We want to try robot massage on volunteers' backs, and need a six-roller massage head for our arm. The arm presses it on, and the head runs its rollers round a circle on the spot, at least 70 mm across through the roller centres. Plan for a 20 N push along the head's axis. On a shoulder, one roller may take all of it. The ring should do 30 rpm against 0.2 N m of drag. Only the rollers should touch the person, who has a thin cloth over the back. If something snags, it should stall with under 10 N at the rollers.

It bolts to an ISO 9409-1-50-4-M6 flange. Keep it within 100 mm from flange to skin, 160 mm across without the cable, and 350 g. The rollers' centre may sit up to 20 mm off the flange's axis. Power is 12 V over the arm's tool cable, which ends in an M8 A-coded three-pin plug. The motor driver, with an adjustable current limit, and the emergency stop are in the cabinet. It's used indoors and dry, and should run 200 hours before a part wears out.

We're a robotics lab and build about five a year by hand. We won't cut any moulds, and one technician puts each head together. Students will keep changing it, so it should take parts of our plastic construction kit (8 mm hole grid, 4.8 mm cross axles). Give them some free holes on the ring, and a turning kit axle at the left and right with at least 20 mm bare, for add-ons later. We film the trials, so the video must show whether the ring and each roller are turning.

The designer's answer:

**What the head has to withstand**

There are two load cases. On a flat back, 20 N on six rollers is 3.3 N each. On a shoulder, one roller takes 20 N, and this case sizes the ring and its supports. The drive must give 0.2 N m at 30 rpm, and must not give much more, because of the snag limit.

**1. Rollers on radial axles, on a kit-sized hexagon**

Each roller turns on an axle that points out from the ring's centre, so it rolls along the circle and the skin turns it. Driving the rollers as well would need more gearing, for a motion that the skin gives free.

The rollers are the kit's 36-tooth double-bevel gears, 37.2 mm across, on an 81 mm track. Neighbours pass with 6.2 mm between them. The crest is 4.2 mm wide, so its edges slip by only 2.1/40.5 = 5%.

The six bearing pins sit at 24 mm radius. In a hexagon the side equals the radius, so neighbouring pins are three grid pitches apart and opposite ones six. Straight seven-hole kit beams therefore fit both ways: three join neighbours behind the wheel, and one crosses the centre. Their unused holes are free for students.

**2. The motor lies across, behind the ring**

A motor in line with the ring is simplest, but too deep. Roller crest to ring back is 38.6 mm, motor and terminals take 59.7 mm and the mounting plate 6 mm. That makes 104 mm before any coupling. Laid across, with bevel gears to the ring, the motor brings the depth to 18.6 + 72.15 = 91 mm.

The bevel stage has room for a pinion on each side, which gives the two take-offs. They turn opposite ways. Hair could wind round a bare shaft or its drive gear, so each side has a cup over both, held by two screws. It comes off for an add-on.

**3. Gearing between the drag and the snag limit**

The motor is a 22 mm planetary unit for 12 V, 90 rpm and 0.25 N m, held to 0.18 N m by a 0.35 A current limit. Two equal spur gears lead to the right side shaft, and a 12-tooth pinion drives a 20-tooth crown. I assume 80% efficiency with grease.

- Ring torque: 0.18 × 0.8 × 20/12 = 0.24 N m. Equal bevel gears would give 0.14 N m and stall.
- Speed: 30 rpm at the ring needs 50 rpm at the motor, which still does 75 at the limit.
- Snag: 0.24 N m / 40.5 mm = 6 N (7.4 N without gear losses), so there is no slip clutch.

The spur gears have 23 teeth of module 1, so the motor lies 23 mm below the side shafts. That leaves 0.8 mm of wall between the crown's room and the motor's. With 22 teeth the two rooms would break into each other.

**4. A steel axle for the off-centre push**

20 N at 40.5 mm bends the main axle with 810 N mm. In the round 4.8 mm shank that is about 75 MPa. Where the cross begins in the wheel's hub it is at most 115 MPa. A kit axle in acetal yields at roughly 65 MPa, so this one is C45 steel, with the kit's cross only at its ends.

It runs in the frame's nose and in a rear cap, 27 mm apart between centres, so each bearing takes 810/27 = 30 N. The straight push bypasses it: wheel, spider sleeve, cross beam, nylon washer, frame.

**5. Two supports for each roller axle**

An eye 8.2 mm long with 0.2 mm play would let an axle tilt by 1.4 degrees. A fork in the spider catches its inner end and cuts that to about 0.6 for a loaded roller.

With 20 N on the roller, the acetal axle carries 20 × 12.15 = 243 N mm at the eye's mouth, about 34 MPa. The fork takes 13 N, so the pin is pulled from the wheel with 33 N. I take 40 N, and give the pin square hooks there. Kit-style barbs, which let go when pulled hard, hold only the beams, links, flag and roller stripes.

**6. Only rollers forward, and motion that shows**

The rollers stand 6.6 mm ahead of the wheel. A loaded roller may give by up to 4 mm, an estimate still to be tested. Behind it are 5 mm to the gear cover, which is why the frame has a 2.7 mm nose.

A white stripe, snapped into two pin holes in each roller's outer face, shows it turning. It ends 6.9 mm inside the crests. A kit claw on the axle would come within 1.1 mm of them, where soft flesh may reach it. A flag behind the wheel marks one place on the ring. One outer bush carries a small lug.

**7. A plate that stays on the arm**

A 6 mm aluminium adapter carries the flange's spigot, bolts and dowel. The frame's two cheeks slide over its sides and take four M3 screws. The ring's axis is 15 mm above the flange's.

**Making, at five a year**

- Kit parts, bought: rollers, plain bushes, beams, straight links, snap pins, bevel and drive gears.
- Sintered PA12: wheel, spider, bearing pins, lug bush, T link, flag, roller stripes, input gear, frame, cap, covers and side cups. It needs no mould and allows closed cases. Bearings, eyes and the wheel's pin holes are reamed, so the reamer needs a straight way in.
- Roller axles: sawn from the kit's long acetal axle, then grooved for clips.
- Main axle (C45) and side shafts (6061, hard anodised): turned, then fluted to the kit's cross.
- Motor gear (6061): turned, hobbed and tapped. Adapter (6061): milled, drilled and tapped.
- Bought: motor, M8 socket, E-clips, screws, dowel, washers.

**Assembly and service**

1. Build six roller units: clip, bush, bearing pin, bush, roller, clip. Snap the stripe into the roller's outer face.
2. Lay the spider on the wheel, push in the main axle, and snap in the roller units, beams, pins, links and flag. Add the cross beam and washer.
3. Screw the motor into the frame. Solder two leads from the socket and close the motor cover. Nothing electrical sits on the ring, so there is no slip ring.
4. With the frame nose down, lay each pinion in its nest, push its shaft through and clip it. Fit the spur gears, gear cover, drive gears and side cups.
5. Push the ring's axle through the nose. Add crown, clip and cap from behind.
6. During steps 4 and 5, grease the teeth, the frame and cap bearings and the thrust washer before they are closed in; the roller axles run dry.
7. Bolt the adapter to the arm, set the head on it and fit the four side screws. The same four release it for service.

**Check against the brief**

- Track, at least 70 mm: met, 81 mm.
- 20 N, also on one roller: met for a steady load, with 115 MPa in the main axle (C45 yields above 300) and 34 MPa in the roller axles (65). Both turn under it, so their fatigue over 200 hours must be worked out before release. The pins' hooks and the give are to be tested: the loaded roller comes within about 0.5 mm of the flag, and one may brush a beam's end. Whatever it touches must be cut back.
- 0.2 N m at 30 rpm: not shown. The sum gives 0.24 N m, but only with grease and the assumed efficiency. The 0.04 N m to spare must also cover the friction of the thrust washer and, with one roller loaded, of the main axle's bearings at 30 N each. This friction is still to be worked out, and drag and efficiency are to be tested.
- Snag under 10 N: met, 6 N and at most 7.4 N, if the current limit is set.
- Only rollers touch: not assured. The wheel stands 6.6 mm back (2.6 mm if a roller gives by 4) and the stripes 6.9 mm, but whether soft flesh and the cloth stay off them is to be tested.
- Depth 100 mm: met, 91. Width 160 mm: met, 145 over the side cups. Offset 20 mm: met, 15.
- Mass 350 g: met on an estimate of 85 (kit pieces) + 130 (motor, case, gears, socket) + 60 (adapter, screws) + 10 (side cups with their seats and screws) = 285 g.
- Flange, 12 V and M8 plug: met, with four M6 on 50 mm, a 12 V motor and a three-contact M8 A socket.
- Kit parts, free holes and take-offs: met, with 12 free beam holes and 26 mm of bare axle each side once its cup is off.
- Motion on video: to be tested with the camera in place.
- 200 hours: to be tested. The bevel pinion (I estimate 300 hours) and the roller axles wear first.

These weak spots stay open:

- The 3.7 mm gap between ring and case is open, so hair must be kept away. A shroud round the gap finds no room between the flag, which reaches 35.5 mm radius, and the rollers, which begin at 36.5, so volunteer and operator must wear their hair under a close cap, and no volunteer may lie under the head without one. The flag must be shortened to make room for a shroud, and the lab must be asked whether it can keep to the caps. An add-on that takes a side cup's place must cover the shaft and its drive gear as well.
- The bare roller axle ends bear only 7 N sideways (7 × 16.9 mm on a 3.2 mm groove, 37 MPa) and are no handles. They turn with the rollers, so hair could wind round them too, and they carry nothing. They must be sawn off 2 mm beyond the outer clip, which leaves an axle of 39.2 mm; the model below still has 53.5 mm. The close caps are needed either way.
- The motor's shaft is good for 15 N. The gear loads it with 14 N at work, but with 17 N in a stall, which is too much. The head needs a motor whose shaft bears that, or a bearing at the shaft's free end; until then, stalls must be short.

design.py (build123d, millimetres) builds the pieces and their assembly, and ends with product, the parts list, where each made piece names the folder of its shop programs. Its other words: bodies: what moves as one, the first standing still; joins: how the copies of a body hold; joints: a tree, each at 0 in the pose drawn; holds_by: the pair that keeps a setting, or hand, or load; couples: gears, screws, belts and cables; cables: drawn only; order: each copy with the way it comes from, and how far; show: about six seconds of the product at work; stands: false if it is held, hung or bolted down; mounted: what a wall, door or bench holds; hosted: borne by the machine named in part_of; part_of: the larger machine; carries: the load of its use; yearly: how many are made in a year; spec: the ratings, loads, sizes and flows of such a product; drives: what moves each axis; tools: tool points with their payload. Part 1 of 2:

FILE: design.py
"""Six-roller massage head for a robot arm, built on the grid of a construction kit.

The kit's stock mouldings are bought; the pieces that belong to this head alone are printed or machined.

The head's own frame: z along the ring's axis toward the skin, 0 in the plane of the roller axles, x right, y up.
"""

from itertools import pairwise
from math import acos, atan, atan2, cos, degrees, hypot, pi, radians, sin, sqrt, tan

from build123d import *


# The kit's standard: grid, pin hole, cross axle
GRID = 8
BEAM_W = 7.4
BEAM_T = 7.9
HOLE_D = 4.9
CBORE_D = 6.2
CBORE_DEPTH = 0.8
AXLE_D = 4.8
AXLE_RIB = 1.8
AXLE_ROOT_R = 0.7
AXLE_END_R = 1
GRIP = 0.08  # a cross hole is so much smaller than its axle; ribs carry the torque, clips the thrust
GRIP_L = 5.8  # it grips over this length at most, and flares to each end
RUN_D = 5  # round hole in which a roller axle runs, 0.2 clear
FLUTE_W, FLUTE_R = 3, 0.5  # four milled flutes leave the cross on a metal shaft
END_PLAY = 0.3

# Walls and draft, as on the kit's mouldings
DRAFT = 0.7
SLOPE = tan(radians(DRAFT))
WALL = 1
WEB = 1.6
LEAD_IN = 0.3

# Snap pins
PIN_D = 4.7  # 0.2 clear in its hole
PIN_BORE = 2.9
PIN_SLOT_W = 1.2
PIN_ROOT_L = 1.6
BARB, BARB_L = 0.45, 0.6
RETURN_ANGLE = 60  # of the ramp on which a kit pin holds, and lets go when it is pulled hard
HOOK, HOOK_L = 0.5, 0.8
TONGUE_L, TONGUE_W, TONGUE_GAP = 6, 1.2, 0.5
COLLAR_D, COLLAR_T = 6, 0.7
EYE_W = 7.4

# Wheel, measured from its back
STATIONS = 6
WHEEL_D = 63.5
WHEEL_W = GRID
WHEEL_MID = 3.5
RIM_MOUTH_D = 59
RIM_BORE_D, RIM_BORE_W = 52, 3
RIM_LIP = 1.2
RIM_BED_D, RIM_BED_W = 58, 2
PIN_CIRCLE_R = 3 * GRID
BOSS_D = 7.8  # leaves a wall that prints
BOSS_MOUTH_D = 6
SCOOP_D, SCOOP_FLOOR = 9.4, 6.4
SPOKE_BACK = 0.6
SPOKE_FRONT = 7.2
SPOKE_ROOT_W, SPOKE_TIP_W = 8.6, 6
SLOT_FROM, SLOT_TO = 7.4, 19.2
SLOT_ROOT_W, SLOT_TIP_W = 4.3, 2.6
LEDGE_W, LEDGE_DEPTH = 0.8, 0.8  # sunk border round each slot
HUB_D = 11.6
HUB_ARC_R, HUB_ARC = 3.9, 100
HUB_SLIT_L, HUB_SLIT_W = 9, 1
HUB_SEAT = 1.5  # the round shank of the main axle runs so far into the hub
KEY_ANGLE = 120  # direction of the main axle's rib, the hub's slit and the cross beam

# Spider behind the wheel
FORK_R, FORK_W, FORK_H = 10.8, 7.6, 6.6
FORK_FROM = 5
DOG_R, DOG_L, DOG_W, DOG_H = 9.2, 2.4, 3.7, 2.5
SLEEVE_D = 8.4

# Rollers and what sits on their axles
TRACK_R = 40.5
ROLLER_TEETH = 36
ROLLER_D, ROLLER_W = 37.2, 8
ROLLER_TREAD_W = 7  # passes 1.3 clear of the ends of the side beams
ROLLER_CREST_W = 4.2
ROLLER_FACE_D = 33.4
ROLLER_RECESS_D = 27.4
ROLLER_WINDOW_D, ROLLER_WINDOW_R = 4, 10.5
ROLLER_NOTCH_D, ROLLER_NOTCH_R = 2.6, 5.2
ROLLER_AXLE_L = 53.5  # its inner end bears in the fork's mouth, close to the clip, so that the groove is little bent
AXLE_TIP_R = 61.4
BUSH_D = 7.4
BUSH_WAIST_D = 6.6  # leaves a wall that prints
BUSH_FLANGE = 1.2
LUG_R, LUG_W, LUG_T = 5.6, 2.4, 2.4
LUG_GAP = 1.2  # from the lug to the wheel's rim
STRIPE_T, STRIPE_EYE_D = 1.2, 8  # the eye passes over the clip
STRIPE_ANGLES = [15, 55, 20, 25, 0, 0]

# Yellow frame: three beams, each across two neighbouring pins of the wheel, joined at the corners by links
BEAM_HOLES = 7
BEAM_R = PIN_CIRCLE_R * cos(pi / STATIONS)
CORNER_ALONG = 2.5 * GRID
LINK_R = BEAM_R * sin(pi / STATIONS) + CORNER_ALONG * cos(pi / STATIONS)
LINK_HOLES = 3
STEM_DROP, STEM_W, STEM_CORNER_R = 3, 7.1, 1.5
CORING_W, CORING_FROM = 2.3, 1
FLAG_STATION = 60
FLAG_L, FLAG_ANGLE = 9, 85
PEG_L = 3

# Gears
MODULE = 1
PRESSURE_ANGLE = 20
ADDENDUM, DEDENDUM = 0.9, 1.25
BACKLASH = 0.2
CROWN_TEETH, PINION_TEETH = 20, 12
BEVEL_FACE = 3.2
BEVEL_BACK = 2.8  # from the pitch circle to the back face
BEVEL_HUB_L = 5.6
MESH_EASE = END_PLAY / 2  # each bevel gear stands so far back, so that the teeth stay free at either end of their play
SPUR_TEETH, SPUR_W, SPUR_BACKLASH = 23, 4, 0.3  # motor gear and input gear
MOTOR_HUB_D, MOTOR_HUB_L = 11, 4.5
DRIVE_TEETH = 12
DRIVE_W = 4
DRIVE_X = 40.2
SIDE_TIP_X = 70.5
SIDE_SHAFT_L = 66
JOURNAL_D, JOURNAL_L = 2.9, 6.4  # rear end of the main axle, over which the crown gear goes on

# Bought parts
THRUST_WASHER = 10, 5.3, 1  # nylon washer M5: outside, bore, thickness
CLIP_D, CLIP_MOUTH, CLIP_T = 7, 2.8, 0.6  # E-clip DIN 6799 3.2
GROOVE_D, GROOVE_W = 3.2, 0.65  # to DIN 6799
SCREW_WASHER = 7, 3.2, 0.5  # ISO 7089 M3: outside, bore, thickness
# Screws: thread, length, head diameter, head height, key
SCREW = 3, 12, 5.7, 1.65, 2  # button head ISO 7380, at 0.25 N m with thread lock
MOTOR_SCREW = 2.5, 6, 4.7, 1.4, 1.5  # button head ISO 7380
FLANGE_SCREW = 6, 12, 10, 6, 5  # socket cap ISO 4762, at 8 N m
COVER_SCREW = 2.2, 6.5, 4.2, 1.8, 2.2  # thread-forming pan head
SET_SCREW_D, SET_SCREW_L, SET_SCREW_KEY = 2.5, 4, 1.3  # ISO 4026
SCREW_PLAY = 0.4  # of a clearance hole
PILOT_D, PILOT_L = 1.7, 6  # hole for a cover screw
DOWEL_D, DOWEL_L = 6, 16  # ISO 2338

# Planetary gear motor 22 mm, 12 V, to its data sheet
MOTOR_D = 22  # gearbox diameter
MOTOR_MOTOR = 21.9  # motor diameter
MOTOR_GEAR = 21.7  # gearbox length, longer with each stage
MOTOR_CAN = 32  # motor length behind it
MOTOR_ENC = 0  # encoder's length behind the motor, without its plug; 0 without one
MOTOR_SHAFT = 4  # shaft diameter
MOTOR_FLAT = 3.5  # shaft thickness at the flat
MOTOR_CUT = 8  # length of the flat
MOTOR_E = 12  # shaft length from the front face
MOTOR_BOSS = 12  # centring boss diameter
MOTOR_BH = 2  # centring boss height
MOTOR_PCD = 17  # bolt circle
MOTOR_N = 4  # tapped holes
MOTOR_MS = 2.5  # thread of the holes
MOTOR_DEEP = 4  # depth of the holes
TERMINAL_R, TERMINAL_L, TERMINAL_W = 7.2, 6, 2

# Panel socket M8, A-coded, three contacts, to its data sheet
SOCKET_SPOTS = [(1.472, 0.85), (-1.472, 0.85), (-0.0, -1.7)]  # contacts' places, x and y
SOCKET_PIND = 1  # pin diameter of the plug
SOCKET_KEYS = [90]  # keyways round the insert, only indicated
SOCKET_RIBS = []  # ribs round the insert in place of keyways (B), only indicated
SOCKET_KEYW = 0.9  # width of keyway or rib, only indicated
SOCKET_MATE = 8  # inner thread, which takes the screw of a cable plug with pins, pitch 1 mm
SOCKET_CORE = 5.4  # insert diameter
SOCKET_DEEP = 7  # depth of the room for the plug
SOCKET_THREAD = 10  # thread in the panel
SOCKET_FACE = 3  # front end above the seat
SOCKET_TAIL = 12  # housing behind the seat
SOCKET_CUP = 3  # length of the solder ends
SOCKET_L = 18  # length overall
SOCKET_FLANGE = 13  # flange diameter
SOCKET_FZ = 0  # where the flange begins
SOCKET_FT = 3  # flange thickness
SOCKET_NUT = 12  # nut across flats
SOCKET_NZ = -4.5  # where the nut begins
SOCKET_NUTT = 2.5  # nut thickness
SOCKET_PITCH, SOCKET_HOLE_D = 0.75, 10.2
LEAD_D = 1.1  # AWG 26

# Gear frame and its covers, about the point where the shafts meet
FRAME_W = 53  # over the side bearings
FRAME_FRONT, FRAME_BACK = 14.5, 28
FRAME_NOSE, NOSE_D = 2.7, 10  # keeps a roller that gives under the whole pressure clear of the gear cover
FRAME_WALL, FRAME_WEB = 1.6, 3
SIDE_BOSS_D = 9
RELIEF_D = 5.6  # behind the front bearing
CROWN_ROOM_D, CROWN_ROOM_BACK = 22.4, 11
NEST_D = 14.4  # a pinion lies in it while its shaft is pushed through
CAP_SCREW_X, CAP_BEARING_D, CAP_BEARING_L = 17.5, 3, 6
COVER_T, COVER_LIP, COVER_PLAY = 2, 1.5, 0.2
POST_D, POST_Z = 4.6, 10.4  # for the gear cover's screws
CUP_WALL, CUP_LIP = 1.2, 3  # cups over the side shafts
CUP_SCREW_R = 11.6  # from the side shaft, so that a screwdriver passes the cup
MOTOR_FACE_X = 24  # the motor lies across behind the wheel; the ends of its case stand out a few mm beside the rim
MOTOR_ROOM_D, MOTOR_BORE = 22.8, MOTOR_BOSS + 0.1
GEAR_GAP = 0.5  # beside turning gears and bare terminals
SOCKET_R, SOCKET_ANGLE, SOCKET_ROOM_D = 20.5, 23, 14.4  # from the motor's axis, behind it and a little above
LEAD_WAY_W, LEAD_SCREWS = 9, [(8, 12.6), (-8, 12.6)]  # way for the leads, and the motor cover's screws beside it
LEG_X, LEG_W, FOOT_T = 16.6, 20, 6
HOLDER_ROLL = 2

# Arm adapter for the tool flange ISO 9409-1-50-4-M6
FLANGE_D, FLANGE_FLATS, FLANGE_SIDES = 63, 46, 60
FLANGE_PCD, FLANGE_BOLT_D = 50, 6.6
SPIGOT_D, SPIGOT_H, SPIGOT_PLAY = 31.5, 3, 0.04
FLANGE_DROP = 15
PLATE_T = 6
ADAPTER_WINDOW_D = 25
SCREW_PITCH, SCREW_THREAD_L = 12, 6.5  # two screws in each side
SCREW_CORE_D, SCREW_DRILL_L = 2.5, 8
DOWEL_OUT = 6  # into the arm's flange

# Work. The bare ends of the roller axles are no handles: they bear 7 N sideways.
PRESSING_N = 20  # along the ring's axis, on all six rollers or on one
RING_NM = 0.2
RING_RPM = 30
MOTOR_NM, MOTOR_RPM = 0.18, 75  # at the driver's current limit; the motor is rated for 0.25 N m
EFFICIENCY = 0.8  # of both meshes and their bearings, greased

# Places along the ring's axis
WHEEL_Z = GRID / 2
BEAM_Z = -GRID
LINK_Z = -2 * GRID
WASHER_Z = LINK_Z - BEAM_T / 2 - THRUST_WASHER[2]
SHAFT_Z = WASHER_Z - FRAME_NOSE - FRAME_FRONT
FLANGE_Z = SHAFT_Z - FRAME_BACK - PLATE_T
CROWN_BACK = PINION_TEETH * MODULE / 2 + BEVEL_BACK + MESH_EASE
MAIN_END_Z = SHAFT_Z - CROWN_ROOM_BACK - CAP_BEARING_L
MAIN_AXLE_L = WHEEL_Z + WHEEL_W - MAIN_END_Z
MAIN_CLIP_Z = SHAFT_Z - CROWN_BACK - CLIP_T
MAIN_COLLAR_AT = LINK_Z + BEAM_T / 2 - CBORE_DEPTH - MAIN_END_Z
MAIN_ROUND = SHAFT_Z - CROWN_BACK + BEVEL_HUB_L - MAIN_END_Z, WHEEL_Z + HUB_SEAT - MAIN_END_Z

# Places along a side shaft and along a roller axle
SIDE_END_X = SIDE_TIP_X - SIDE_SHAFT_L
PINION_BACK = CROWN_TEETH * MODULE / 2 + BEVEL_BACK + MESH_EASE
SIDE_CLIP_X = PINION_BACK - BEVEL_HUB_L - CLIP_T
SIDE_HUB_X = (FRAME_W + END_PLAY) / 2
SIDE_ROUND = PINION_BACK - SIDE_END_X, SIDE_HUB_X - SIDE_END_X
SPUR_X = FRAME_W / 2 + MOTOR_SCREW[3] + GEAR_GAP
AXLE_END_AT = AXLE_TIP_R - ROLLER_AXLE_L
INNER_BUSH_R = PIN_CIRCLE_R - GRID
OUTER_BUSH_R = TRACK_R - ROLLER_W / 2 - GRID / 2
EYE_END = (END_PLAY - GRID) / 2
EYE_L = OUTER_BUSH_R - INNER_BUSH_R - GRID - END_PLAY
ROLLER_CLIP_R = INNER_BUSH_R - GRID / 2 - CLIP_T, TRACK_R + ROLLER_W / 2

# Places in the gear frame; the motor's own frame has z along its shaft and y toward the socket
MOTOR_DROP = SPUR_TEETH * MODULE
SPUR_D = SPUR_TEETH * MODULE + 2 * ADDENDUM
BULKHEAD_D = 2 * (FRAME_FRONT - FRAME_WALL) - COVER_PLAY
GEAR_COVER_X = SPUR_X + SPUR_W + GEAR_GAP
CUP_X = GEAR_COVER_X + FRAME_WALL
CUP_ROOM_L = SIDE_TIP_X + WALL - CUP_X
CUP_BORE_D = DRIVE_TEETH * MODULE + 2 * (ADDENDUM + GEAR_GAP)
CUP_POSTS = [(0, CUP_SCREW_R), (0, -CUP_SCREW_R)]
CUP_SEATS = [Rot(Y=a) * Plane.YZ.offset(CUP_X).location for a in (0, 180)]  # right, left
POSTS = [(-MOTOR_DROP / 2, side * POST_Z) for side in (1, -1)]
MOTOR_ROOM_L = MOTOR_GEAR + MOTOR_CAN + TERMINAL_L + GEAR_GAP
CHEEK_X = MOTOR_ROOM_L - MOTOR_FACE_X
MOTOR_AXIS = Pos(MOTOR_FACE_X, -MOTOR_DROP) * Rot(Y=90)
MOTOR_SEAT = MOTOR_AXIS * Rot(Z=SOCKET_ANGLE - 90)
SET_SCREW_AT = SPUR_W + MOTOR_HUB_L / 2
SCREW_SEATS = [Pos(hand * FLANGE_SIDES / 2, side * SCREW_PITCH / 2, PLATE_T / 2) * Rot(Y=hand * 90) for hand in (1, -1) for side in (1, -1)]

TIP_DROP = (AXLE_TIP_R - AXLE_END_R) * cos(pi / STATIONS) + (AXLE_D / 2 - AXLE_END_R) * sin(pi / STATIONS)
HEEL_X = sqrt(FLANGE_D**2 - FLANGE_FLATS**2) / 2
HEEL_DROP = (FLANGE_DROP + FLANGE_FLATS / 2) * cos(radians(HOLDER_ROLL)) + HEEL_X * sin(radians(HOLDER_ROLL))
LEAN = atan((TIP_DROP + AXLE_END_R - HEEL_DROP) / -FLANGE_Z)
HEIGHT = HEEL_DROP * cos(LEAN) - FLANGE_Z * sin(LEAN)

ON_BASE = (Align.CENTER, Align.CENTER, Align.MIN)
HANGING = (Align.CENTER, Align.CENTER, Align.MAX)


def polar(radius, angle):
    return radius * cos(angle), radius * sin(angle)


def cross_ribs(under=0.0):
    """The two ribs of the kit's cross axle, longer than its diameter."""
    with BuildSketch() as ribs:
        Rectangle(2 * AXLE_D, AXLE_RIB - under)
        Rectangle(AXLE_RIB - under, 2 * AXLE_D)
        fillet(ribs.vertices().sort_by_distance((0, 0, 0))[:4], AXLE_ROOT_R + under / 2)
    return ribs.sketch


def cross_section(under):
    """The axle's section, so much smaller all round."""
    with BuildSketch() as cross:
        add(cross_ribs(under))
        Circle((AXLE_D - under) / 2, mode=Mode.INTERSECT)
    return cross.sketch


def cross_hole(bottom, top):
    """Cutter for a cross hole that grips in its middle, with a lead-in at both ends."""
    flare = max((top - bottom - GRIP_L) / 2, 2 * LEAD_IN)
    low, high = bottom + flare, top - flare
    with BuildPart() as cutter:
        for z, under in ((bottom, -LEAD_IN), (low, GRIP), (high, GRIP), (top, -LEAD_IN)):
            with BuildSketch(Plane.XY.offset(z)):
                add(cross_section(under))
        loft(ruled=True)
    return cutter.part


def pin_hole(length=BEAM_T, waist=BEAM_T / 2, mouth_d=CBORE_D):
    """Cutter for the kit's pin hole, up from z = 0: a counterbore for the collar, the drafted hole, a counterbore for the barb."""
    catch, slope = BEAM_T - CBORE_DEPTH, 2 * SLOPE
    with BuildPart() as cutter:
        with BuildSketch(Plane.XZ):
            Polygon((0, 0), (CBORE_D / 2, 0), (CBORE_D / 2 - CBORE_DEPTH * slope, CBORE_DEPTH),
                    (HOLE_D / 2 + (waist - CBORE_DEPTH) * SLOPE, CBORE_DEPTH), (HOLE_D / 2, waist), (HOLE_D / 2 + (catch - waist) * SLOPE, catch),
                    (mouth_d / 2 - (length - catch) * slope, catch), (mouth_d / 2, length), (0, length), align=None)
        revolve(axis=Axis.Z)
    return cutter.part


def beam_hole():
    """The pin hole through one layer, centred on the origin."""
    return Pos(Z=-BEAM_T / 2) * pin_hole()


def coring():
    """Cutter for the four small pockets between two holes of a beam that runs along x."""
    edge = BEAM_W / 2 - WALL
    with BuildPart() as cutter:
        for side in (1, -1):
            with BuildSketch(Plane.XY.offset(side * WEB / 2)) as pockets:
                with PolarLocations(0, 2):
                    Polygon((0, CORING_FROM), (CORING_W / 2, edge), (-CORING_W / 2, edge), align=None)
                fillet(pockets.vertices(), LEAD_IN)
            extrude(pockets.sketch, BEAM_T / 2, dir=(0, 0, side), taper=-DRAFT)
    return cutter.part


def running_bore(d, length):
    """Cutter for a plain bearing, up from z = 0, chamfered at both ends."""
    with BuildPart() as cutter:
        Cylinder(d / 2, length, align=ON_BASE)
        with Locations(Pos(), Pos(Z=length) * Rot(X=180)):
            Cone(d / 2 + LEAD_IN, d / 2, LEAD_IN, align=ON_BASE)
    return cutter.part


def barb(hooked, width=PIN_D):
    """The barb on the +y side of a leg, at the end of a layer at z = 0."""
    out, length = (HOOK, HOOK_L) if hooked else (BARB, BARB_L)
    rise = out + LEAD_IN / 2
    with BuildPart() as cone:
        with Locations((0, out, -length)):
            Cone(PIN_D / 2, PIN_D / 2 - rise, length, align=ON_BASE)
            if not hooked:
                Cone(PIN_D / 2 - rise, PIN_D / 2, rise / tan(radians(RETURN_ANGLE)), align=HANGING)
        if width < PIN_D:
            Box(width, GRID, GRID, mode=Mode.INTERSECT)
    return cone.part


def snap_leg(layers, hooked):
    """One hollow end of a pin, along z from its seat, through so many layers of the grid; its last layer is slotted and barbed."""
    length = layers * GRID
    with BuildPart() as leg:
        Cylinder(PIN_D / 2, length, align=ON_BASE)
        chamfer(leg.edges().sort_by(Axis.Z)[-1], LEAD_IN)
        Cylinder(COLLAR_D / 2, COLLAR_T, align=ON_BASE)
        with Locations([Pos(Z=length) * Rot(Z=side) for side in (0, 180)]):
            add(barb(hooked))
        with BuildSketch(Plane.YZ):
            with Locations((0, length)):
                SlotOverall(2 * (GRID - PIN_ROOT_L), PIN_SLOT_W, rotation=90)
        extrude(amount=PIN_D, both=True, mode=Mode.SUBTRACT)
        if layers > 1:
            # A barbed tongue in the wall catches the first beam
            with Locations(Pos(Z=GRID) * Rot(Z=-90)):
                add(barb(hooked, TONGUE_W))
            with BuildSketch(Plane.YZ):
                with Locations((0, GRID - TONGUE_L)):
                    Rectangle(TONGUE_W + 2 * TONGUE_GAP, TONGUE_L + TONGUE_GAP, align=(Align.CENTER, Align.MIN))
                    Rectangle(TONGUE_W, TONGUE_L, align=(Align.CENTER, Align.MIN), mode=Mode.SUBTRACT)
            extrude(amount=PIN_D, mode=Mode.SUBTRACT)
        Cone(PIN_BORE / 2 - length * SLOPE, PIN_BORE / 2, length, align=ON_BASE, mode=Mode.SUBTRACT)
    return leg.part


def involute_flank(teeth, addendum, backlash=BACKLASH):
    """(radius, half angle of the tooth) at the root, at the start of the involute, on the pitch circle and at the tip."""
    pressure, pitch_r = radians(PRESSURE_ANGLE), teeth * MODULE / 2
    base_r, root_r = pitch_r * cos(pressure), pitch_r - DEDENDUM * MODULE
    at_base = (pi * MODULE - backlash) / (4 * pitch_r) + tan(pressure) - pressure
    flank = []
    for radius in (root_r, max(base_r, root_r + MODULE / 3), pitch_r, pitch_r + addendum):
        roll = acos(min(base_r / radius, 1))
        flank.append((radius, at_base - tan(roll) + roll))
    return flank


def gear_outline(teeth, flank, size=1.0):
    """All teeth of a gear, the first on +x."""
    step = 2 * pi / teeth
    with BuildSketch() as outline:
        with BuildLine():
            for k in range(teeth):
                up, down = ([polar(size * r, k * step + side * half) for r, half in flank] for side in (-1, 1))
                Line(up[0], up[1])
                ThreePointArc(*up[1:])
                Line(up[3], down[3])
                ThreePointArc(*down[:0:-1])
                Line(down[1], down[0])
                Line(down[0], polar(size * flank[0][0], (k + 1) * step - flank[0][1]))
        make_face()
    return outline.sketch


def make_wheel():
    outer, mouth, bore, bed = WHEEL_D / 2, RIM_MOUTH_D / 2, RIM_BORE_D / 2, RIM_BED_D / 2
    low, high, flared = WHEEL_MID - RIM_BORE_W / 2, WHEEL_MID + RIM_BORE_W / 2, bore + RIM_BORE_W * SLOPE
    with BuildPart() as wheel:
        # Rim, with a tyre bed outside and a cone toward each face inside
        with BuildSketch(Plane.XZ) as rim:
            Polygon((mouth, 0), (outer, 0), (outer, RIM_LIP), (bed, WHEEL_MID - RIM_BED_W / 2), (bed, WHEEL_MID + RIM_BED_W / 2),
                    (outer, WHEEL_W - RIM_LIP), (outer, WHEEL_W), (mouth, WHEEL_W), (flared, high), (bore, WHEEL_MID), (flared, low), align=None)
            fillet(rim.vertices().group_by(Axis.Y)[-1], WALL / 2)
        revolve(axis=Axis.Z)
        with PolarLocations(PIN_CIRCLE_R, STATIONS):
            with Locations((0, 0, SCOOP_FLOOR)):
                Cone(SCOOP_D / 2, SCOOP_D / 2 + LEAD_IN, WHEEL_W - SCOOP_FLOOR, align=ON_BASE, mode=Mode.SUBTRACT)
        # Tapering spokes, their slots and the ledge round each
        with BuildSketch(Plane.XY.offset(WHEEL_MID)) as spokes:
            with PolarLocations(0, STATIONS):
                Polygon((0, -SPOKE_ROOT_W / 2), (SLOT_FROM, -SPOKE_ROOT_W / 2), (PIN_CIRCLE_R, -SPOKE_TIP_W / 2), (PIN_CIRCLE_R, SPOKE_TIP_W / 2),
                        (SLOT_FROM, SPOKE_ROOT_W / 2), (0, SPOKE_ROOT_W / 2), align=None)
        with BuildSketch(Plane.XY.offset(WHEEL_MID)) as slots:
            with PolarLocations(0, STATIONS):
                Polygon((SLOT_FROM, -SLOT_ROOT_W / 2), (SLOT_TO, -SLOT_TIP_W / 2), (SLOT_TO, SLOT_TIP_W / 2), (SLOT_FROM, SLOT_ROOT_W / 2), align=None)
        for face_z in (SPOKE_FRONT, SPOKE_BACK):
            extrude(spokes.sketch, face_z - WHEEL_MID, taper=DRAFT)
            extrude(slots.sketch, face_z - WHEEL_MID, taper=-DRAFT, mode=Mode.SUBTRACT)
        with BuildSketch(Plane.XY.offset(SPOKE_FRONT)) as ledges:
            add(slots.sketch_local)
            offset(amount=LEDGE_W)
        extrude(ledges.sketch, -LEDGE_DEPTH, mode=Mode.SUBTRACT)
        # Pin bosses and hub
        with BuildSketch(Plane.XY.offset(WHEEL_MID)) as bosses:
            with PolarLocations(PIN_CIRCLE_R, STATIONS):
                Circle(BOSS_D / 2)
        with BuildSketch(Plane.XY.offset(WHEEL_MID)) as hub:
            Circle(HUB_D / 2)
        for sketch, face_z in ((bosses, WHEEL_W), (bosses, 0), (hub, WHEEL_W), (hub, 0)):
            extrude(sketch.sketch, face_z - WHEEL_MID, taper=DRAFT)
        with PolarLocations(PIN_CIRCLE_R, STATIONS):
            add(pin_hole(WHEEL_W, WHEEL_MID, BOSS_MOUTH_D), mode=Mode.SUBTRACT)
        # Cross hole and seat for the main axle, with a slit and two arcs that let the hub spring
        add(cross_hole(0, WHEEL_W), rotation=(0, 0, KEY_ANGLE), mode=Mode.SUBTRACT)
        Cone(RUN_D / 2 + LEAD_IN / 3, RUN_D / 2, HUB_SEAT, align=ON_BASE, mode=Mode.SUBTRACT)
        with BuildSketch(Plane.XY.offset(WHEEL_MID)) as slit:
            SlotOverall(HUB_SLIT_L, HUB_SLIT_W, rotation=KEY_ANGLE)
        extrude(slit.sketch, WHEEL_W, both=True, taper=-DRAFT, mode=Mode.SUBTRACT)
        for side in (1, -1):
            with BuildSketch(Plane.XY.offset(WHEEL_MID + side * WEB / 2)) as arcs:
                for middle in (KEY_ANGLE - 90, KEY_ANGLE + 90):
                    SlotArc(Edge.make_circle(HUB_ARC_R, start_angle=middle - HUB_ARC / 2, end_angle=middle + HUB_ARC / 2), HUB_SLIT_W)
            extrude(arcs.sketch, WHEEL_W, dir=(0, 0, side), taper=-DRAFT, mode=Mode.SUBTRACT)
    return wheel.part


def fork_slot():
    """Cutter along x for the inner end of a roller axle, round toward the wheel and open to the rear."""
    with BuildPart() as cutter:
        with BuildSketch(Plane.YZ.offset(FORK_FROM)):
            SlotCenterPoint((0, -FORK_H), (0, -WHEEL_Z), RUN_D)
        extrude(amount=FORK_R)
        fillet(cutter.faces().sort_by(Axis.X)[0].edges(), AXLE_END_R)
    return cutter.part


def make_spider():
    """Hangs from the back of the wheel at z = 0. Its forks keep the roller axles in line with the spokes."""
    length = WHEEL_Z - LINK_Z - BEAM_T / 2
    with BuildPart() as spider:
        with BuildSketch():
            with PolarLocations(0, STATIONS // 2, angular_range=180):
                Rectangle(2 * FORK_R, FORK_W)
        extrude(amount=-FORK_H, taper=DRAFT)
        with PolarLocations(0, STATIONS):
            add(fork_slot(), mode=Mode.SUBTRACT)
        # Three dogs that key it in the slots of the spokes
        with BuildSketch():
            with PolarLocations(DOG_R, STATIONS // 2):
                RectangleRounded(DOG_L, DOG_W, WALL / 2)
        extrude(amount=DOG_H)
        chamfer(spider.edges().group_by(Axis.Z)[-1], LEAD_IN)
        # Sleeve that passes the thrust on to the cross beam
        with BuildSketch(Plane.XY.offset(-FORK_H)):
            Circle(SLEEVE_D / 2)
        extrude(amount=FORK_H - length, taper=DRAFT)
        Cone(RUN_D / 2 + length * SLOPE, RUN_D / 2, length, align=HANGING, mode=Mode.SUBTRACT)
    return spider.part


def make_roller():
    flank = involute_flank(ROLLER_TEETH, (ROLLER_D - ROLLER_TEETH * MODULE) / 2)
    with BuildPart() as roller:
        # Ribbed tread, bevelled toward both faces
        for z, d in ((-ROLLER_TREAD_W, ROLLER_FACE_D), (-ROLLER_CREST_W, ROLLER_D), (ROLLER_CREST_W, ROLLER_D), (ROLLER_TREAD_W, ROLLER_FACE_D)):
            with BuildSketch(Plane.XY.offset(z / 2)):
                add(gear_outline(ROLLER_TEETH, flank, d / ROLLER_D))
        loft(ruled=True)
        # Recessed web, hub, four pin bosses and four windows
        with Locations(Pos(Z=WEB / 2), Rot(X=180) * Pos(Z=WEB / 2)):
            Cone(ROLLER_RECESS_D / 2, ROLLER_RECESS_D / 2 + LEAD_IN, (ROLLER_W - WEB) / 2, align=ON_BASE, mode=Mode.SUBTRACT)
        with BuildSketch() as bosses:
            with PolarLocations(0, 2, angular_range=180):
                SlotCenterToCenter(2 * GRID, BEAM_W)
            with PolarLocations(ROLLER_NOTCH_R, 4, 45):
                Circle(ROLLER_NOTCH_D / 2, mode=Mode.SUBTRACT)
        extrude(bosses.sketch, ROLLER_W / 2, both=True, taper=DRAFT)
        with PolarLocations(GRID, 4):
            with Locations((0, 0, -ROLLER_W / 2)):
                add(pin_hole(ROLLER_W, ROLLER_W / 2), mode=Mode.SUBTRACT)
        with PolarLocations(ROLLER_WINDOW_R, 4, 45):
            Cylinder(ROLLER_WINDOW_D / 2, WEB, mode=Mode.SUBTRACT)
        add(cross_hole(-ROLLER_W / 2, ROLLER_W / 2), mode=Mode.SUBTRACT)
    return roller.part


def round_bar(length):
    """A bar of the axle's diameter along x from the origin, with rounded ends."""
    with BuildPart() as bar:
        with BuildSketch(Plane.YZ):
            Circle(AXLE_D / 2)
        extrude(amount=length)
        fillet(bar.edges().filter_by(GeomType.CIRCLE), AXLE_END_R)
    return bar.part


def flutes(start, end):
    """Cutter for the four flutes that leave the kit's cross on a round shaft along x. They run out beyond start and end."""
    with BuildPart() as cutter:
        with BuildSketch(Plane.XY.offset(AXLE_RIB / 2)):
            with Locations([((start + end) / 2, side * (AXLE_RIB + FLUTE_W) / 2) for side in (1, -1)]):
                SlotCenterToCenter(end - start, FLUTE_W)
        extrude(amount=AXLE_D)
        fillet(cutter.edges().group_by(Axis.Z)[0], FLUTE_R)
        mirror(about=Plane.XY)
    return cutter.part


def band(start, length, d, bore=0):
    """A disc or ring round x: a collar to add, or a groove to cut."""
    with BuildPart() as ring:
        with BuildSketch(Plane.YZ.offset(start)):
            Circle(d / 2)
            if bore:
                Circle(bore / 2, mode=Mode.SUBTRACT)
        extrude(amount=length)
    return ring.part


def groove_at(clip_at):
    """Where the groove begins for a clip that begins at clip_at."""
    return clip_at + (CLIP_T - GROOVE_W) / 2


def clip_groove(clip_at):
    return band(groove_at(clip_at), GROOVE_W, COLLAR_D, GROOVE_D)


def make_roller_axle():
    """Cut from the kit's long cross axle. Bushes, eye and roller are held between two clips."""
    with BuildPart() as bar:
        add(round_bar(ROLLER_AXLE_L))
        with BuildSketch(Plane.YZ):
            add(cross_ribs())
        extrude(amount=ROLLER_AXLE_L + GRID, both=True, mode=Mode.INTERSECT)
        for clip_r in ROLLER_CLIP_R:
            add(clip_groove(clip_r - AXLE_END_AT), mode=Mode.SUBTRACT)
    return bar.part


def make_main_axle():
    """Steel, round from the crown gear to the wheel: 20 N on one roller bend it with 74 MPa. Its collar lies in the cross beam's counterbore."""
    with BuildPart() as bar:
        add(round_bar(MAIN_AXLE_L))
        add(band(0, JOURNAL_L, COLLAR_D, JOURNAL_D), mode=Mode.SUBTRACT)
        chamfer([*bar.faces().sort_by(Axis.X)[0].edges(), bar.edges().filter_by_position(Axis.X, JOURNAL_L, JOURNAL_L).sort_by(SortBy.LENGTH)[-1]], LEAD_IN)
        add(band(MAIN_COLLAR_AT, COLLAR_T, COLLAR_D))
        add(clip_groove(MAIN_CLIP_Z - MAIN_END_Z), mode=Mode.SUBTRACT)
        add(flutes(0, MAIN_ROUND[0]), mode=Mode.SUBTRACT)
        add(flutes(MAIN_ROUND[1], MAIN_AXLE_L), mode=Mode.SUBTRACT)
    return bar.part


def make_side_shaft():
    """Aluminium, round in its bearing. A clip inside the pinion keeps it in the frame."""
    with BuildPart() as bar:
        add(round_bar(SIDE_SHAFT_L))
        add(clip_groove(SIDE_CLIP_X - SIDE_END_X), mode=Mode.SUBTRACT)
        add(flutes(0, SIDE_ROUND[0]), mode=Mode.SUBTRACT)
        add(flutes(SIDE_ROUND[1], SIDE_SHAFT_L), mode=Mode.SUBTRACT)
    return bar.part


def bush(length):
    """A collar that grips an axle, centred on the origin, with a waist between two flanges."""
    outer, waist, end = BUSH_D / 2, BUSH_WAIST_D / 2, length / 2
    inner = end - BUSH_FLANGE
    with BuildPart() as collar:
        with BuildSketch(Plane.XZ):
            Polygon((0, -end), (outer, -end), (outer, -inner), (waist, LEAD_IN - inner), (waist, inner - LEAD_IN), (outer, inner), (outer, end), (0, end), align=None)
        revolve(axis=Axis.Z)
        add(cross_hole(-end, end), mode=Mode.SUBTRACT)
    return collar.part


def make_bush():
    return bush(GRID)


def make_lug_bush():
    """A bush with a lug on one side."""
    with BuildPart() as collar:
        add(bush(GRID))
        with BuildSketch(Plane.XY.offset(WHEEL_D / 2 + LUG_GAP - OUTER_BUSH_R)):
            with Locations((0, AXLE_D / 2 + LEAD_IN)):
                RectangleRounded(LUG_W, LUG_R - AXLE_D / 2 - LEAD_IN, WALL / 2, align=(Align.CENTER, Align.MIN))
        extrude(amount=LUG_T)
    return collar.part


def make_stripe():
    """A white bar on a roller's outer face at z = 0, with a leg in each of two pin holes. It stays well inside the roller's crest."""
    with BuildPart() as stripe:
        with BuildSketch():
            SlotCenterToCenter(2 * GRID, BEAM_W)
            Circle(STRIPE_EYE_D / 2 + WALL)
            Circle(STRIPE_EYE_D / 2, mode=Mode.SUBTRACT)
        extrude(amount=STRIPE_T)
        with Locations([Pos(X=x) * Rot(X=180) for x in (GRID, -GRID)]):
            add(snap_leg(1, hooked=False))
    return stripe.part


def make_pin():
    """Snap pin along x, for two layers."""
    with BuildPart() as pin:
        with Locations(Rot(Y=90), Rot(Y=-90)):
            add(snap_leg(1, hooked=False))
    return pin.part


def bearing_pin(rear_layers):
    """An eye for a roller axle along z. A loaded roller pulls on the leg in the wheel, on -x, which is hooked; the leg on +x takes the kit's beams."""
    with BuildPart() as pin:
        with BuildSketch(Plane.XY.offset(EYE_END)):
            RectangleRounded(GRID, EYE_W, WALL)
        extrude(amount=EYE_L)
        with Locations(Pos(X=-GRID / 2) * Rot(Y=-90)):
            add(snap_leg(1, hooked=True))
        with Locations(Pos(X=GRID / 2) * Rot(Y=90)):
            add(snap_leg(rear_layers, hooked=False))
        with Locations((0, 0, EYE_END)):
            add(running_bore(RUN_D, EYE_L), mode=Mode.SUBTRACT)
    return pin.part


def make_bearing_pin():
    return bearing_pin(1)


def make_long_bearing_pin():
    return bearing_pin(2)


def beam(holes):
    """A straight beam along x, centred on the origin, cored from both faces between its holes."""
    with BuildPart() as bar:
        with BuildSketch():
            SlotCenterToCenter((holes - 1) * GRID, BEAM_W)
        extrude(amount=BEAM_T / 2, both=True, taper=DRAFT)
        with GridLocations(GRID, 0, holes, 1):
            add(beam_hole(), mode=Mode.SUBTRACT)
        with GridLocations(GRID, 0, holes - 1, 1):
            add(coring(), mode=Mode.SUBTRACT)
    return bar.part


def make_beam():
    return beam(BEAM_HOLES)


def make_link():
    return beam(LINK_HOLES)


def make_t_link():
    """A corner link with a two-hole stem toward the ring's centre."""
    with BuildPart() as link:
        with BuildSketch():
            for side in (1, -1):
                SlotCenterPoint((side * GRID / 2, -STEM_DROP / 2), (side * GRID, 0), BEAM_W)
            with Locations((0, -STEM_DROP)):
                RectangleRounded(STEM_W, GRID + BEAM_W / 2, STEM_CORNER_R, align=(Align.CENTER, Align.MAX))
        extrude(amount=BEAM_T / 2, both=True, taper=DRAFT)
        with Locations((-GRID, 0), (GRID, 0), (0, -STEM_DROP), (0, -STEM_DROP - GRID)):
            add(beam_hole(), mode=Mode.SUBTRACT)
        with Locations([Pos(side * GRID / 2, -STEM_DROP / 2) * Rot(Z=side * degrees(atan(STEM_DROP / GRID))) for side in (1, -1)]):
            add(coring(), mode=Mode.SUBTRACT)
    return link.part


def make_index_flag():
    """An angle that marks one place on the ring. A pin holds its corner, and its peg in the next hole of the beam keeps it from turning."""
    tip = polar(FLAG_L, radians(FLAG_ANGLE))
    with BuildPart() as flag:
        with BuildSketch():
            with BuildLine():
                Polyline((GRID, 0), (0, 0), tip)
                offset(amount=BEAM_W / 2)
            make_face()
        extrude(amount=BEAM_T / 2, both=True, taper=DRAFT)
        with BuildSketch(Plane.XY.offset(BEAM_T / 2)):
            with Locations((GRID, 0)):
                Circle(PIN_D / 2)
        extrude(amount=PEG_L)
        chamfer(flag.edges().sort_by(Axis.Z)[-1], LEAD_IN)
        with Locations((0, 0), tip):
            add(beam_hole(), mode=Mode.SUBTRACT)
        with Locations((GRID, 0, -BEAM_T / 2)):
            Cone(HOLE_D / 2, HOLE_D / 2 - LEAD_IN, BEAM_T - WEB, align=ON_BASE, mode=Mode.SUBTRACT)
            Cone(PIN_BORE / 2, PIN_BORE / 2 - LEAD_IN, BEAM_T + PEG_L - WALL, align=ON_BASE, mode=Mode.SUBTRACT)
        with Locations(Pos(GRID / 2, 0), Pos(tip[0] / 2, tip[1] / 2) * Rot(Z=FLAG_ANGLE)):
            add(coring(), mode=Mode.SUBTRACT)
    return flag.part


def bevel_gear(teeth, mate_teeth):
    """A straight bevel gear standing on its back; its teeth run toward the point where the shafts meet."""
    cone = atan2(teeth, mate_teeth)
    apex, slant = mate_teeth * MODULE / 2 + BEVEL_BACK, hypot(teeth, mate_teeth) * MODULE / 2
    virtual_teeth = teeth / cos(cone)
    flank = [(apex * tan(cone + atan((r - virtual_teeth * MODULE / 2) / slant)), half / cos(cone))
             for r, half in involute_flank(virtual_teeth, ADDENDUM)]
    outer = teeth * MODULE / 2 + ADDENDUM * cos(cone)
    toe_r = (slant - BEVEL_FACE) * sin(cone)
    with BuildPart() as gear:
        for z in (0, BEVEL_HUB_L):
            with BuildSketch(Plane.XY.offset(z)):
                add(gear_outline(teeth, flank, 1 - z / apex))
        loft(ruled=True)
        with BuildSketch():
            Circle(outer)
        extrude(amount=BEVEL_HUB_L, taper=DRAFT, mode=Mode.INTERSECT)
        if teeth > mate_teeth:
            # The crown is dished between its teeth and its hub
            with Locations((0, 0, BEVEL_BACK - LEAD_IN)):
                Cone(toe_r - MODULE, toe_r + MODULE / 2, BEVEL_HUB_L - BEVEL_BACK + LEAD_IN, align=ON_BASE, mode=Mode.SUBTRACT)
            with BuildSketch():
                Circle(BUSH_D / 2)
            extrude(amount=BEVEL_HUB_L, taper=DRAFT)
        add(cross_hole(0, BEVEL_HUB_L), mode=Mode.SUBTRACT)
    return gear.part


def make_crown_gear():
    return bevel_gear(CROWN_TEETH, PINION_TEETH)


def make_bevel_pinion():
    return bevel_gear(PINION_TEETH, CROWN_TEETH)


def make_drive_gear():
    flank = involute_flank(DRIVE_TEETH, ADDENDUM)
    with BuildPart() as gear:
        extrude(gear_outline(DRIVE_TEETH, flank), DRIVE_W / 2, both=True)
        with BuildSketch():
            Circle(BUSH_D / 2)
        extrude(amount=GRID / 2, both=True, taper=DRAFT)
        add(cross_hole(-GRID / 2, GRID / 2), mode=Mode.SUBTRACT)
    return gear.part


def spur_outline():
    return gear_outline(SPUR_TEETH, involute_flank(SPUR_TEETH, ADDENDUM, SPUR_BACKLASH))


def make_input_gear():
    """On the right side shaft; its hub reaches from the frame through the gear cover to the drive gear."""
    length = DRIVE_X - GRID / 2 - SIDE_HUB_X
    with BuildPart() as gear:
        with BuildSketch(Plane.XY.offset(SPUR_X - SIDE_HUB_X)):
            add(spur_outline())
        extrude(amount=SPUR_W)
        Cylinder(SIDE_BOSS_D / 2, length, align=ON_BASE)
        add(cross_hole(0, length), mode=Mode.SUBTRACT)
    return gear.part


def make_motor_gear():
    """A set screw in its hub bears on the flat of the motor's shaft."""
    length = SPUR_W + MOTOR_HUB_L
    with BuildPart() as gear:
        extrude(spur_outline(), SPUR_W)
        Cylinder(MOTOR_HUB_D / 2, length, align=ON_BASE)
        chamfer(gear.edges().sort_by(Axis.Z)[-1], LEAD_IN)
        add(running_bore(MOTOR_SHAFT, length), mode=Mode.SUBTRACT)
        with Locations(Pos(Z=SET_SCREW_AT) * Rot(Y=90)):
            Cylinder(SET_SCREW_D / 2, MOTOR_HUB_D, align=ON_BASE, mode=Mode.SUBTRACT)
    return gear.part


def gear_case_outline(d):
    """Round both spur gears, seen along the side shaft."""
    with BuildSketch() as outline:
        SlotCenterPoint((-MOTOR_DROP / 2, 0), (0, 0), d)
    return outline.sketch


def motor_end_outline():
    """Round the motor and the socket, in the motor's frame."""
    large, small = MOTOR_ROOM_D / 2 + FRAME_WALL, SOCKET_ROOM_D / 2 + FRAME_WALL
    rise = (large - small) / SOCKET_R
    across = sqrt(1 - rise**2)
    with BuildSketch() as outline:
        with BuildLine():
            flank = Line((large * across, large * rise), (small * across, SOCKET_R + small * rise))
            twin = Line((-large * across, large * rise), (-small * across, SOCKET_R + small * rise))
            ThreePointArc(flank @ 0, (0, -large), twin @ 0)
            ThreePointArc(flank @ 1, (0, SOCKET_R + small), twin @ 1)
        make_face()
    return outline.sketch


def bevel_room_outline(wall):
    """The opening through which crown and pinions go in, grown by a wall."""
    with BuildSketch() as outline:
        Circle(CROWN_ROOM_D / 2 + wall)
        Rectangle(2 * (PINION_BACK + END_PLAY / 2 + wall), NEST_D + 2 * wall)
    return outline.sketch


def cap_outline():
    with BuildSketch() as outline:
        add(bevel_room_outline(FRAME_WALL))
        SlotCenterToCenter(2 * CAP_SCREW_X, POST_D + WALL)
        fillet(outline.vertices().filter_by(lambda corner: abs(corner.X) < CAP_SCREW_X), WALL / 2)
    return outline.sketch


def cup_seat():
    """The lip that centres a cup, and the posts for its two screws, up from z = 0."""
    with BuildPart() as seat:
        Cylinder((CUP_BORE_D - COVER_PLAY) / 2, CUP_LIP, align=ON_BASE)
        with Locations([(x, y, -WALL) for x, y in CUP_POSTS]):
            Cylinder(POST_D / 2, WALL + PILOT_L, align=ON_BASE)
        with Locations(CUP_POSTS):
            Cylinder(PILOT_D / 2, PILOT_L, align=ON_BASE, mode=Mode.SUBTRACT)
    return seat.part


def make_gear_frame():
    """The main axle runs along z, the side shafts along x and the motor below them; two legs stand on the adapter."""
    nose, pinion_seat = FRAME_FRONT + FRAME_NOSE, PINION_BACK + END_PLAY / 2
    crown_stop, shaft_stop = BEVEL_HUB_L - CROWN_BACK + END_PLAY, SIDE_END_X - END_PLAY / 2
    motor_end, lead_room_l = Plane(MOTOR_SEAT).offset(-MOTOR_ROOM_L), CHEEK_X - LEG_X
    plate_side, foot_top = FLANGE_SIDES / 2, FOOT_T - FRAME_BACK
    with BuildPart() as frame:
        # Case for the bevel gears, bosses for the three bearings, and the webs that tie them to the motor's tube
        with BuildSketch(Plane.XY.offset(-CROWN_ROOM_BACK)):
            add(cap_outline())
        extrude(amount=CROWN_ROOM_BACK + crown_stop + FRAME_WALL)
        Cylinder(NEST_D / 2 + FRAME_WALL + LEAD_IN, 2 * (pinion_seat + FRAME_WALL), rotation=(0, 90, 0))
        Cylinder(SIDE_BOSS_D / 2, FRAME_W, rotation=(0, 90, 0))
        Cylinder(NOSE_D / 2, nose, align=ON_BASE)
        Box(FRAME_W, MOTOR_DROP, FRAME_WEB, align=(Align.CENTER, Align.MAX, Align.CENTER))
        Box(FRAME_WEB, MOTOR_DROP, MOTOR_ROOM_D / 2 + WALL, align=(Align.CENTER, Align.MAX, Align.MIN))
        # Motor tube, widened at the left for the socket; at the right a bulkhead with two posts
        with BuildSketch(motor_end):
            Circle(MOTOR_ROOM_D / 2 + FRAME_WALL)
        extrude(amount=MOTOR_ROOM_L)
        with BuildSketch(motor_end):
            add(motor_end_outline())
        extrude(amount=lead_room_l)
        with BuildSketch(Plane.YZ.offset(MOTOR_FACE_X)):
            add(gear_case_outline(BULKHEAD_D))
        extrude(amount=FRAME_W / 2 - MOTOR_FACE_X)
        with BuildSketch(Plane.YZ.offset(FRAME_W / 2)):
            with Locations(POSTS):
                Circle(POST_D / 2)
        extrude(amount=GEAR_COVER_X - FRAME_W / 2)
        # At the left a sleeve carries the cup, as the gear cover does at the right
        with BuildSketch(Plane(CUP_SEATS[1])):
            Circle(CUP_BORE_D / 2 + CUP_WALL)
            SlotCenterToCenter(2 * CUP_SCREW_R, POST_D + WALL, rotation=90)
        extrude(amount=FRAME_W / 2 - FRAME_WALL - CUP_X)
        with Locations(CUP_SEATS[1]):
            add(cup_seat())
        # Each leg has a foot on the adapter's face and a cheek against its side
        with BuildSketch(Plane.XZ.offset(FLANGE_DROP)):
            Polygon((LEG_X, 0), (LEG_X, -FRAME_BACK), (plate_side, -FRAME_BACK), (plate_side, WALL / 2 - FRAME_BACK - PLATE_T),
                    (plate_side + WALL / 2, -FRAME_BACK - PLATE_T), (CHEEK_X, -FRAME_BACK - PLATE_T), (CHEEK_X, foot_top),
                    (MOTOR_FACE_X + FOOT_T, foot_top), (MOTOR_FACE_X, foot_top + FOOT_T), (MOTOR_FACE_X, 0), align=None)
            mirror(about=Plane.YZ)
        extrude(amount=LEG_W / 2, both=True)
        # Rooms for the crown, and a nest for each pinion; the wall between the nests stops crown and side shafts
        with BuildSketch(Plane.XY.offset(crown_stop)):
            Circle(CROWN_ROOM_D / 2)
        extrude(amount=-CROWN_ROOM_BACK, mode=Mode.SUBTRACT)
        for hand in (1, -1):
            with BuildSketch(Plane.YZ.offset(hand * shaft_stop)):
                SlotCenterPoint((0, -CROWN_ROOM_BACK / 2), (0, 0), NEST_D)
            extrude(amount=hand * (pinion_seat - shaft_stop), mode=Mode.SUBTRACT)
        # Rooms for motor, socket and leads
        with BuildSketch(motor_end):
            Circle(MOTOR_ROOM_D / 2)
        extrude(amount=MOTOR_ROOM_L, mode=Mode.SUBTRACT)
        with BuildSketch(motor_end):
            with Locations((0, SOCKET_R)):
                Circle(SOCKET_ROOM_D / 2)
                Rectangle(LEAD_WAY_W, SOCKET_R, align=(Align.CENTER, Align.MAX))
        extrude(amount=lead_room_l - FRAME_WALL, mode=Mode.SUBTRACT)
        # Reamed bearings and the motor's centring bore
        with Locations((0, 0, nose - GRID)):
            add(running_bore(HOLE_D, GRID), mode=Mode.SUBTRACT)
            Cylinder(RELIEF_D / 2, nose, align=HANGING, mode=Mode.SUBTRACT)
        with Locations([Rot(Y=hand * 90) * Pos(Z=pinion_seat) for hand in (1, -1)]):
            add(running_bore(HOLE_D, FRAME_W / 2 - pinion_seat), mode=Mode.SUBTRACT)
        with Locations(Rot(Y=-90) * Pos(Z=FRAME_W / 2)):
            Cylinder(SIDE_BOSS_D / 2 + GEAR_GAP, FRAME_W / 2, align=ON_BASE, mode=Mode.SUBTRACT)
        with Locations(MOTOR_SEAT):
            add(running_bore(MOTOR_BORE, FRAME_W / 2 - MOTOR_FACE_X), mode=Mode.SUBTRACT)
            with PolarLocations(MOTOR_PCD / 2, MOTOR_N, 45):
                Cylinder((MOTOR_SCREW[0] + SCREW_PLAY) / 2, MOTOR_SCREW[1], align=ON_BASE, mode=Mode.SUBTRACT)
        # Holes for the cover screws, for the screws into the adapter, and for the dowel
        with Locations(*(Pos(hand * CAP_SCREW_X, 0, -CROWN_ROOM_BACK) for hand in (1, -1)),
                       *(Pos(GEAR_COVER_X, y, z) * Rot(Y=-90) for y, z in POSTS),
                       *(MOTOR_SEAT * Pos(x, y, -MOTOR_ROOM_L) for x, y in LEAD_SCREWS)):
            Cylinder(PILOT_D / 2, PILOT_L, align=ON_BASE, mode=Mode.SUBTRACT)
        with Locations((0, -FLANGE_DROP, -FRAME_BACK - PLATE_T)):
            with Locations(SCREW_SEATS):
                Cylinder((SCREW[0] + SCREW_PLAY) / 2, SCREW[1], align=ON_BASE, mode=Mode.SUBTRACT)
            with Locations((FLANGE_PCD / 2, 0, PLATE_T)):
                Cylinder((DOWEL_D + COVER_PLAY) / 2, DOWEL_L - DOWEL_OUT - PLATE_T + GEAR_GAP, align=ON_BASE, mode=Mode.SUBTRACT)
    return frame.part


def make_bearing_cap():
    """Closes the bevel gears in, from behind z = 0. Its lip centres the rear bearing of the main axle."""
    with BuildPart() as cap:
        with BuildSketch():
            add(bevel_room_outline(-COVER_PLAY / 2))
            Circle(CROWN_ROOM_D / 2 - FRAME_WALL, mode=Mode.SUBTRACT)
        extrude(amount=COVER_LIP)
        chamfer(cap.faces().sort_by(Axis.Z)[-1].outer_wire().edges(), LEAD_IN)
        extrude(cap_outline(), -COVER_T)
        Cylinder(SIDE_BOSS_D / 2, CAP_BEARING_L, align=HANGING)
        with Locations((0, 0, -CAP_BEARING_L)):
            add(running_bore(CAP_BEARING_D, CAP_BEARING_L), mode=Mode.SUBTRACT)
        with GridLocations(2 * CAP_SCREW_X, 0, 2, 1):
            Hole((COVER_SCREW[0] + SCREW_PLAY) / 2)
    return cap.part

def make_gear_cover():
    """A cup over the spur gears, with a dome over the motor gear's hub. It slips over the bulkhead and seats on the posts at z = 0."""
    skirt, dome = GEAR_COVER_X - FRAME_W / 2 + COVER_LIP, MOTOR_HUB_D / 2 + GEAR_GAP
    with BuildPart() as cover:
        with BuildSketch(Plane.XY.offset(-skirt)):
            add(gear_case_outline(2 * FRAME_FRONT))
        extrude(amount=skirt + FRAME_WALL)
        fillet(cover.edges().group_by(Axis.Z)[-1], FRAME_WALL)
        with Locations((-MOTOR_DROP, 0)):
            Cylinder(dome + FRAME_WALL, MOTOR_HUB_L + WALL, align=ON_BASE)
        fillet(cover.edges().sort_by(Axis.Z)[-1], FRAME_WALL)
        with Locations((0, 0, FRAME_WALL)):
            add(cup_seat())
        extrude(gear_case_outline(BULKHEAD_D + COVER_PLAY), -skirt, mode=Mode.SUBTRACT)
        chamfer(cover.faces().sort_by(Axis.Z)[0].inner_wires()[0].edges(), LEAD_IN)
        with Locations((-MOTOR_DROP, 0)):
            Cylinder(dome, MOTOR_HUB_L, align=ON_BASE, mode=Mode.SUBTRACT)
        Hole(SIDE_BOSS_D / 2 + GEAR_GAP)
        with Locations(POSTS):
            Hole((COVER_SCREW[0] + SCREW_PLAY) / 2)
    return cover.part


def make_side_cup():
    """Keeps hair off a side shaft and its drive gear. It seats at z = 0, and its two ears are screwed to the posts."""
    with BuildPart() as cup:
        Cylinder(CUP_BORE_D / 2 + CUP_WALL, CUP_ROOM_L + CUP_WALL, align=ON_BASE)
        fillet(cup.edges().sort_by(Axis.Z)[-1], WALL)
        with BuildSketch(Plane.XY.offset(PILOT_L)):
            SlotCenterToCenter(2 * CUP_SCREW_R, POST_D + WALL, rotation=90)
        extrude(amount=COVER_T)
        Cylinder(CUP_BORE_D / 2, CUP_ROOM_L, align=ON_BASE, mode=Mode.SUBTRACT)
        with Locations(CUP_POSTS):
            Hole((COVER_SCREW[0] + SCREW_PLAY) / 2)
    return cup.part


def make_motor_cover():
    """Closes the motor's tube from behind z = 0, and carries the socket."""
    with BuildPart() as cover:
        with BuildSketch():
            Circle((MOTOR_ROOM_D - COVER_PLAY) / 2)
            Circle(MOTOR_ROOM_D / 2 - FRAME_WALL, mode=Mode.SUBTRACT)
        extrude(amount=COVER_LIP)
        chamfer(cover.faces().sort_by(Axis.Z)[-1].outer_wire().edges(), LEAD_IN)
        extrude(motor_end_outline(), COVER_T, dir=(0, 0, -1))
        fillet(cover.edges().group_by(Axis.Z)[0], WALL / 2)
        with Locations((0, SOCKET_R)):
            Hole(SOCKET_HOLE_D / 2)
        with Locations(LEAD_SCREWS):
            Hole((COVER_SCREW[0] + SCREW_PLAY) / 2)
    return cover.part


def make_arm_adapter():
    """An aluminium plate on the arm's flange at z = 0; the cheeks of the gear frame are screwed to its sides."""
    with BuildPart() as adapter:
        with BuildSketch():
            Circle(FLANGE_D / 2)
            Rectangle(FLANGE_SIDES, FLANGE_FLATS, mode=Mode.INTERSECT)
        extrude(amount=PLATE_T)
        chamfer(adapter.edges().filter_by(Plane.XY), LEAD_IN)
        Cylinder((SPIGOT_D - SPIGOT_PLAY) / 2, SPIGOT_H, align=HANGING)
        chamfer(adapter.edges().sort_by(Axis.Z)[0], LEAD_IN)
        # Bolt holes and dowel hole to ISO 9409-1-50-4-M6, and a window
        with PolarLocations(FLANGE_PCD / 2, 4, 45):
            Hole(FLANGE_BOLT_D / 2)
        with Locations((FLANGE_PCD / 2, 0)):
            add(running_bore(DOWEL_D, PLATE_T), mode=Mode.SUBTRACT)
        Hole(ADAPTER_WINDOW_D / 2)
        with Locations(SCREW_SEATS):
            Hole(SCREW[0] / 2, SCREW_THREAD_L)
            Hole(SCREW_CORE_D / 2, SCREW_DRILL_L)
    return adapter.part


def make_motor_gearbox():
    with BuildPart() as box:
        with Locations((0, 0, -MOTOR_GEAR / 2)):
            Cylinder(MOTOR_D / 2, MOTOR_GEAR)
        chamfer(box.edges(), 0.4)
        with BuildSketch(Plane.XY.offset(-MOTOR_DEEP - 1), Plane.XY.offset(2 - MOTOR_GEAR)):
            Circle(MOTOR_D / 2)
            Circle(MOTOR_D / 2 - 0.4, mode=Mode.SUBTRACT)
        extrude(amount=0.5, mode=Mode.SUBTRACT)  # joints of front cover, ring gear and motor flange
        with Locations((0, 0, MOTOR_BH / 2)):
            Cylinder(MOTOR_BOSS / 2, MOTOR_BH)
        with PolarLocations(MOTOR_PCD / 2, MOTOR_N, 45):
            Cylinder(MOTOR_MS / 2, 2 * MOTOR_DEEP, mode=Mode.SUBTRACT)
        Cylinder(MOTOR_SHAFT / 2 + 0.1, 2 * MOTOR_DEEP, mode=Mode.SUBTRACT)
    return box.part


def make_motor_motor():
    end = -MOTOR_GEAR - MOTOR_CAN
    with BuildPart() as motor:
        with Locations((0, 0, end + MOTOR_CAN / 2)):
            Cylinder(MOTOR_MOTOR / 2, MOTOR_CAN)
        fillet(motor.edges().group_by(Axis.Z)[0], MOTOR_MOTOR * 0.03)
        with Locations((0, 0, end + MOTOR_CAN * 0.45)):
            Cylinder(MOTOR_MOTOR / 2 + 0.08, MOTOR_CAN * 0.6)  # flux ring rolled round the can
        if MOTOR_ENC:
            with Locations((0, 0, end - MOTOR_ENC / 2)):
                Cylinder(MOTOR_MOTOR * 0.45, MOTOR_ENC)  # encoder under its cap
            with Locations((0, -MOTOR_MOTOR * 0.2, end - MOTOR_ENC - 2)):
                Box(15, 5, 5)  # six-way plug
            with Locations((0, -MOTOR_MOTOR * 0.2, end - MOTOR_ENC - 3)):
                Box(13, 3.6, 4, mode=Mode.SUBTRACT)
        else:
            with Locations((0, 0, end - 1)):
                Cylinder(MOTOR_MOTOR * 0.16, 2)  # rear bearing
            with Locations((MOTOR_MOTOR * 0.33, 0, end - 2.5), (-MOTOR_MOTOR * 0.33, 0, end - 2.5)):
                Box(0.5, MOTOR_MOTOR * 0.09, 7)  # terminals
    return motor.part


def make_motor_shaft():
    with BuildPart() as shaft:
        with Locations((0, 0, (MOTOR_E - MOTOR_DEEP) / 2)):
            Cylinder(MOTOR_SHAFT / 2, MOTOR_E + MOTOR_DEEP)
        chamfer(shaft.edges().group_by(Axis.Z)[-1], 0.4)
        with Locations((MOTOR_FLAT, 0, MOTOR_E - MOTOR_CUT / 2)):
            Box(MOTOR_SHAFT, MOTOR_SHAFT, MOTOR_CUT, mode=Mode.SUBTRACT)  # the flat
    return shaft.part


def make_socket_shell():
    with BuildPart() as shell:
        with Locations((0, 0, -SOCKET_TAIL)):
            Cylinder(SOCKET_THREAD / 2, SOCKET_TAIL + SOCKET_FACE, align=(Align.CENTER, Align.CENTER, Align.MIN))
        with Locations((0, 0, SOCKET_FZ)):
            Cylinder(SOCKET_FLANGE / 2, SOCKET_FT, align=(Align.CENTER, Align.CENTER, Align.MIN))
        chamfer(shell.faces().sort_by(Axis.Z)[-1].edges(), 0.4)
        Cylinder(SOCKET_MATE / 2, 3 * SOCKET_L, mode=Mode.SUBTRACT)
    return shell.part


def make_socket_insert():
    with BuildPart() as insert:
        with Locations((0, 0, -SOCKET_TAIL)):
            Cylinder(SOCKET_MATE / 2 - 0.03, SOCKET_TAIL + SOCKET_FACE - SOCKET_DEEP, align=(Align.CENTER, Align.CENTER, Align.MIN))
            Cylinder(SOCKET_CORE / 2, SOCKET_TAIL + SOCKET_FACE - 0.5, align=(Align.CENTER, Align.CENTER, Align.MIN))
        for turn in SOCKET_KEYS:  # keyways of the coding
            with Locations(Location((0, 0, SOCKET_FACE), (0, 0, turn)) * Location((SOCKET_CORE / 2, 0, 0))):
                Box(0.7, SOCKET_KEYW, 2 * SOCKET_DEEP, mode=Mode.SUBTRACT)
        for turn in SOCKET_RIBS:  # coding B has a rib instead, so that no A plug enters
            with Locations(Location((0, 0, SOCKET_FACE - 0.5 - SOCKET_DEEP / 2), (0, 0, turn)) * Location((SOCKET_CORE / 2, 0, 0))):
                Box(1.2, SOCKET_KEYW, SOCKET_DEEP)
        with Locations(*SOCKET_SPOTS):
            Cylinder(SOCKET_PIND / 2 + 0.23, 3 * SOCKET_L, mode=Mode.SUBTRACT)
    return insert.part
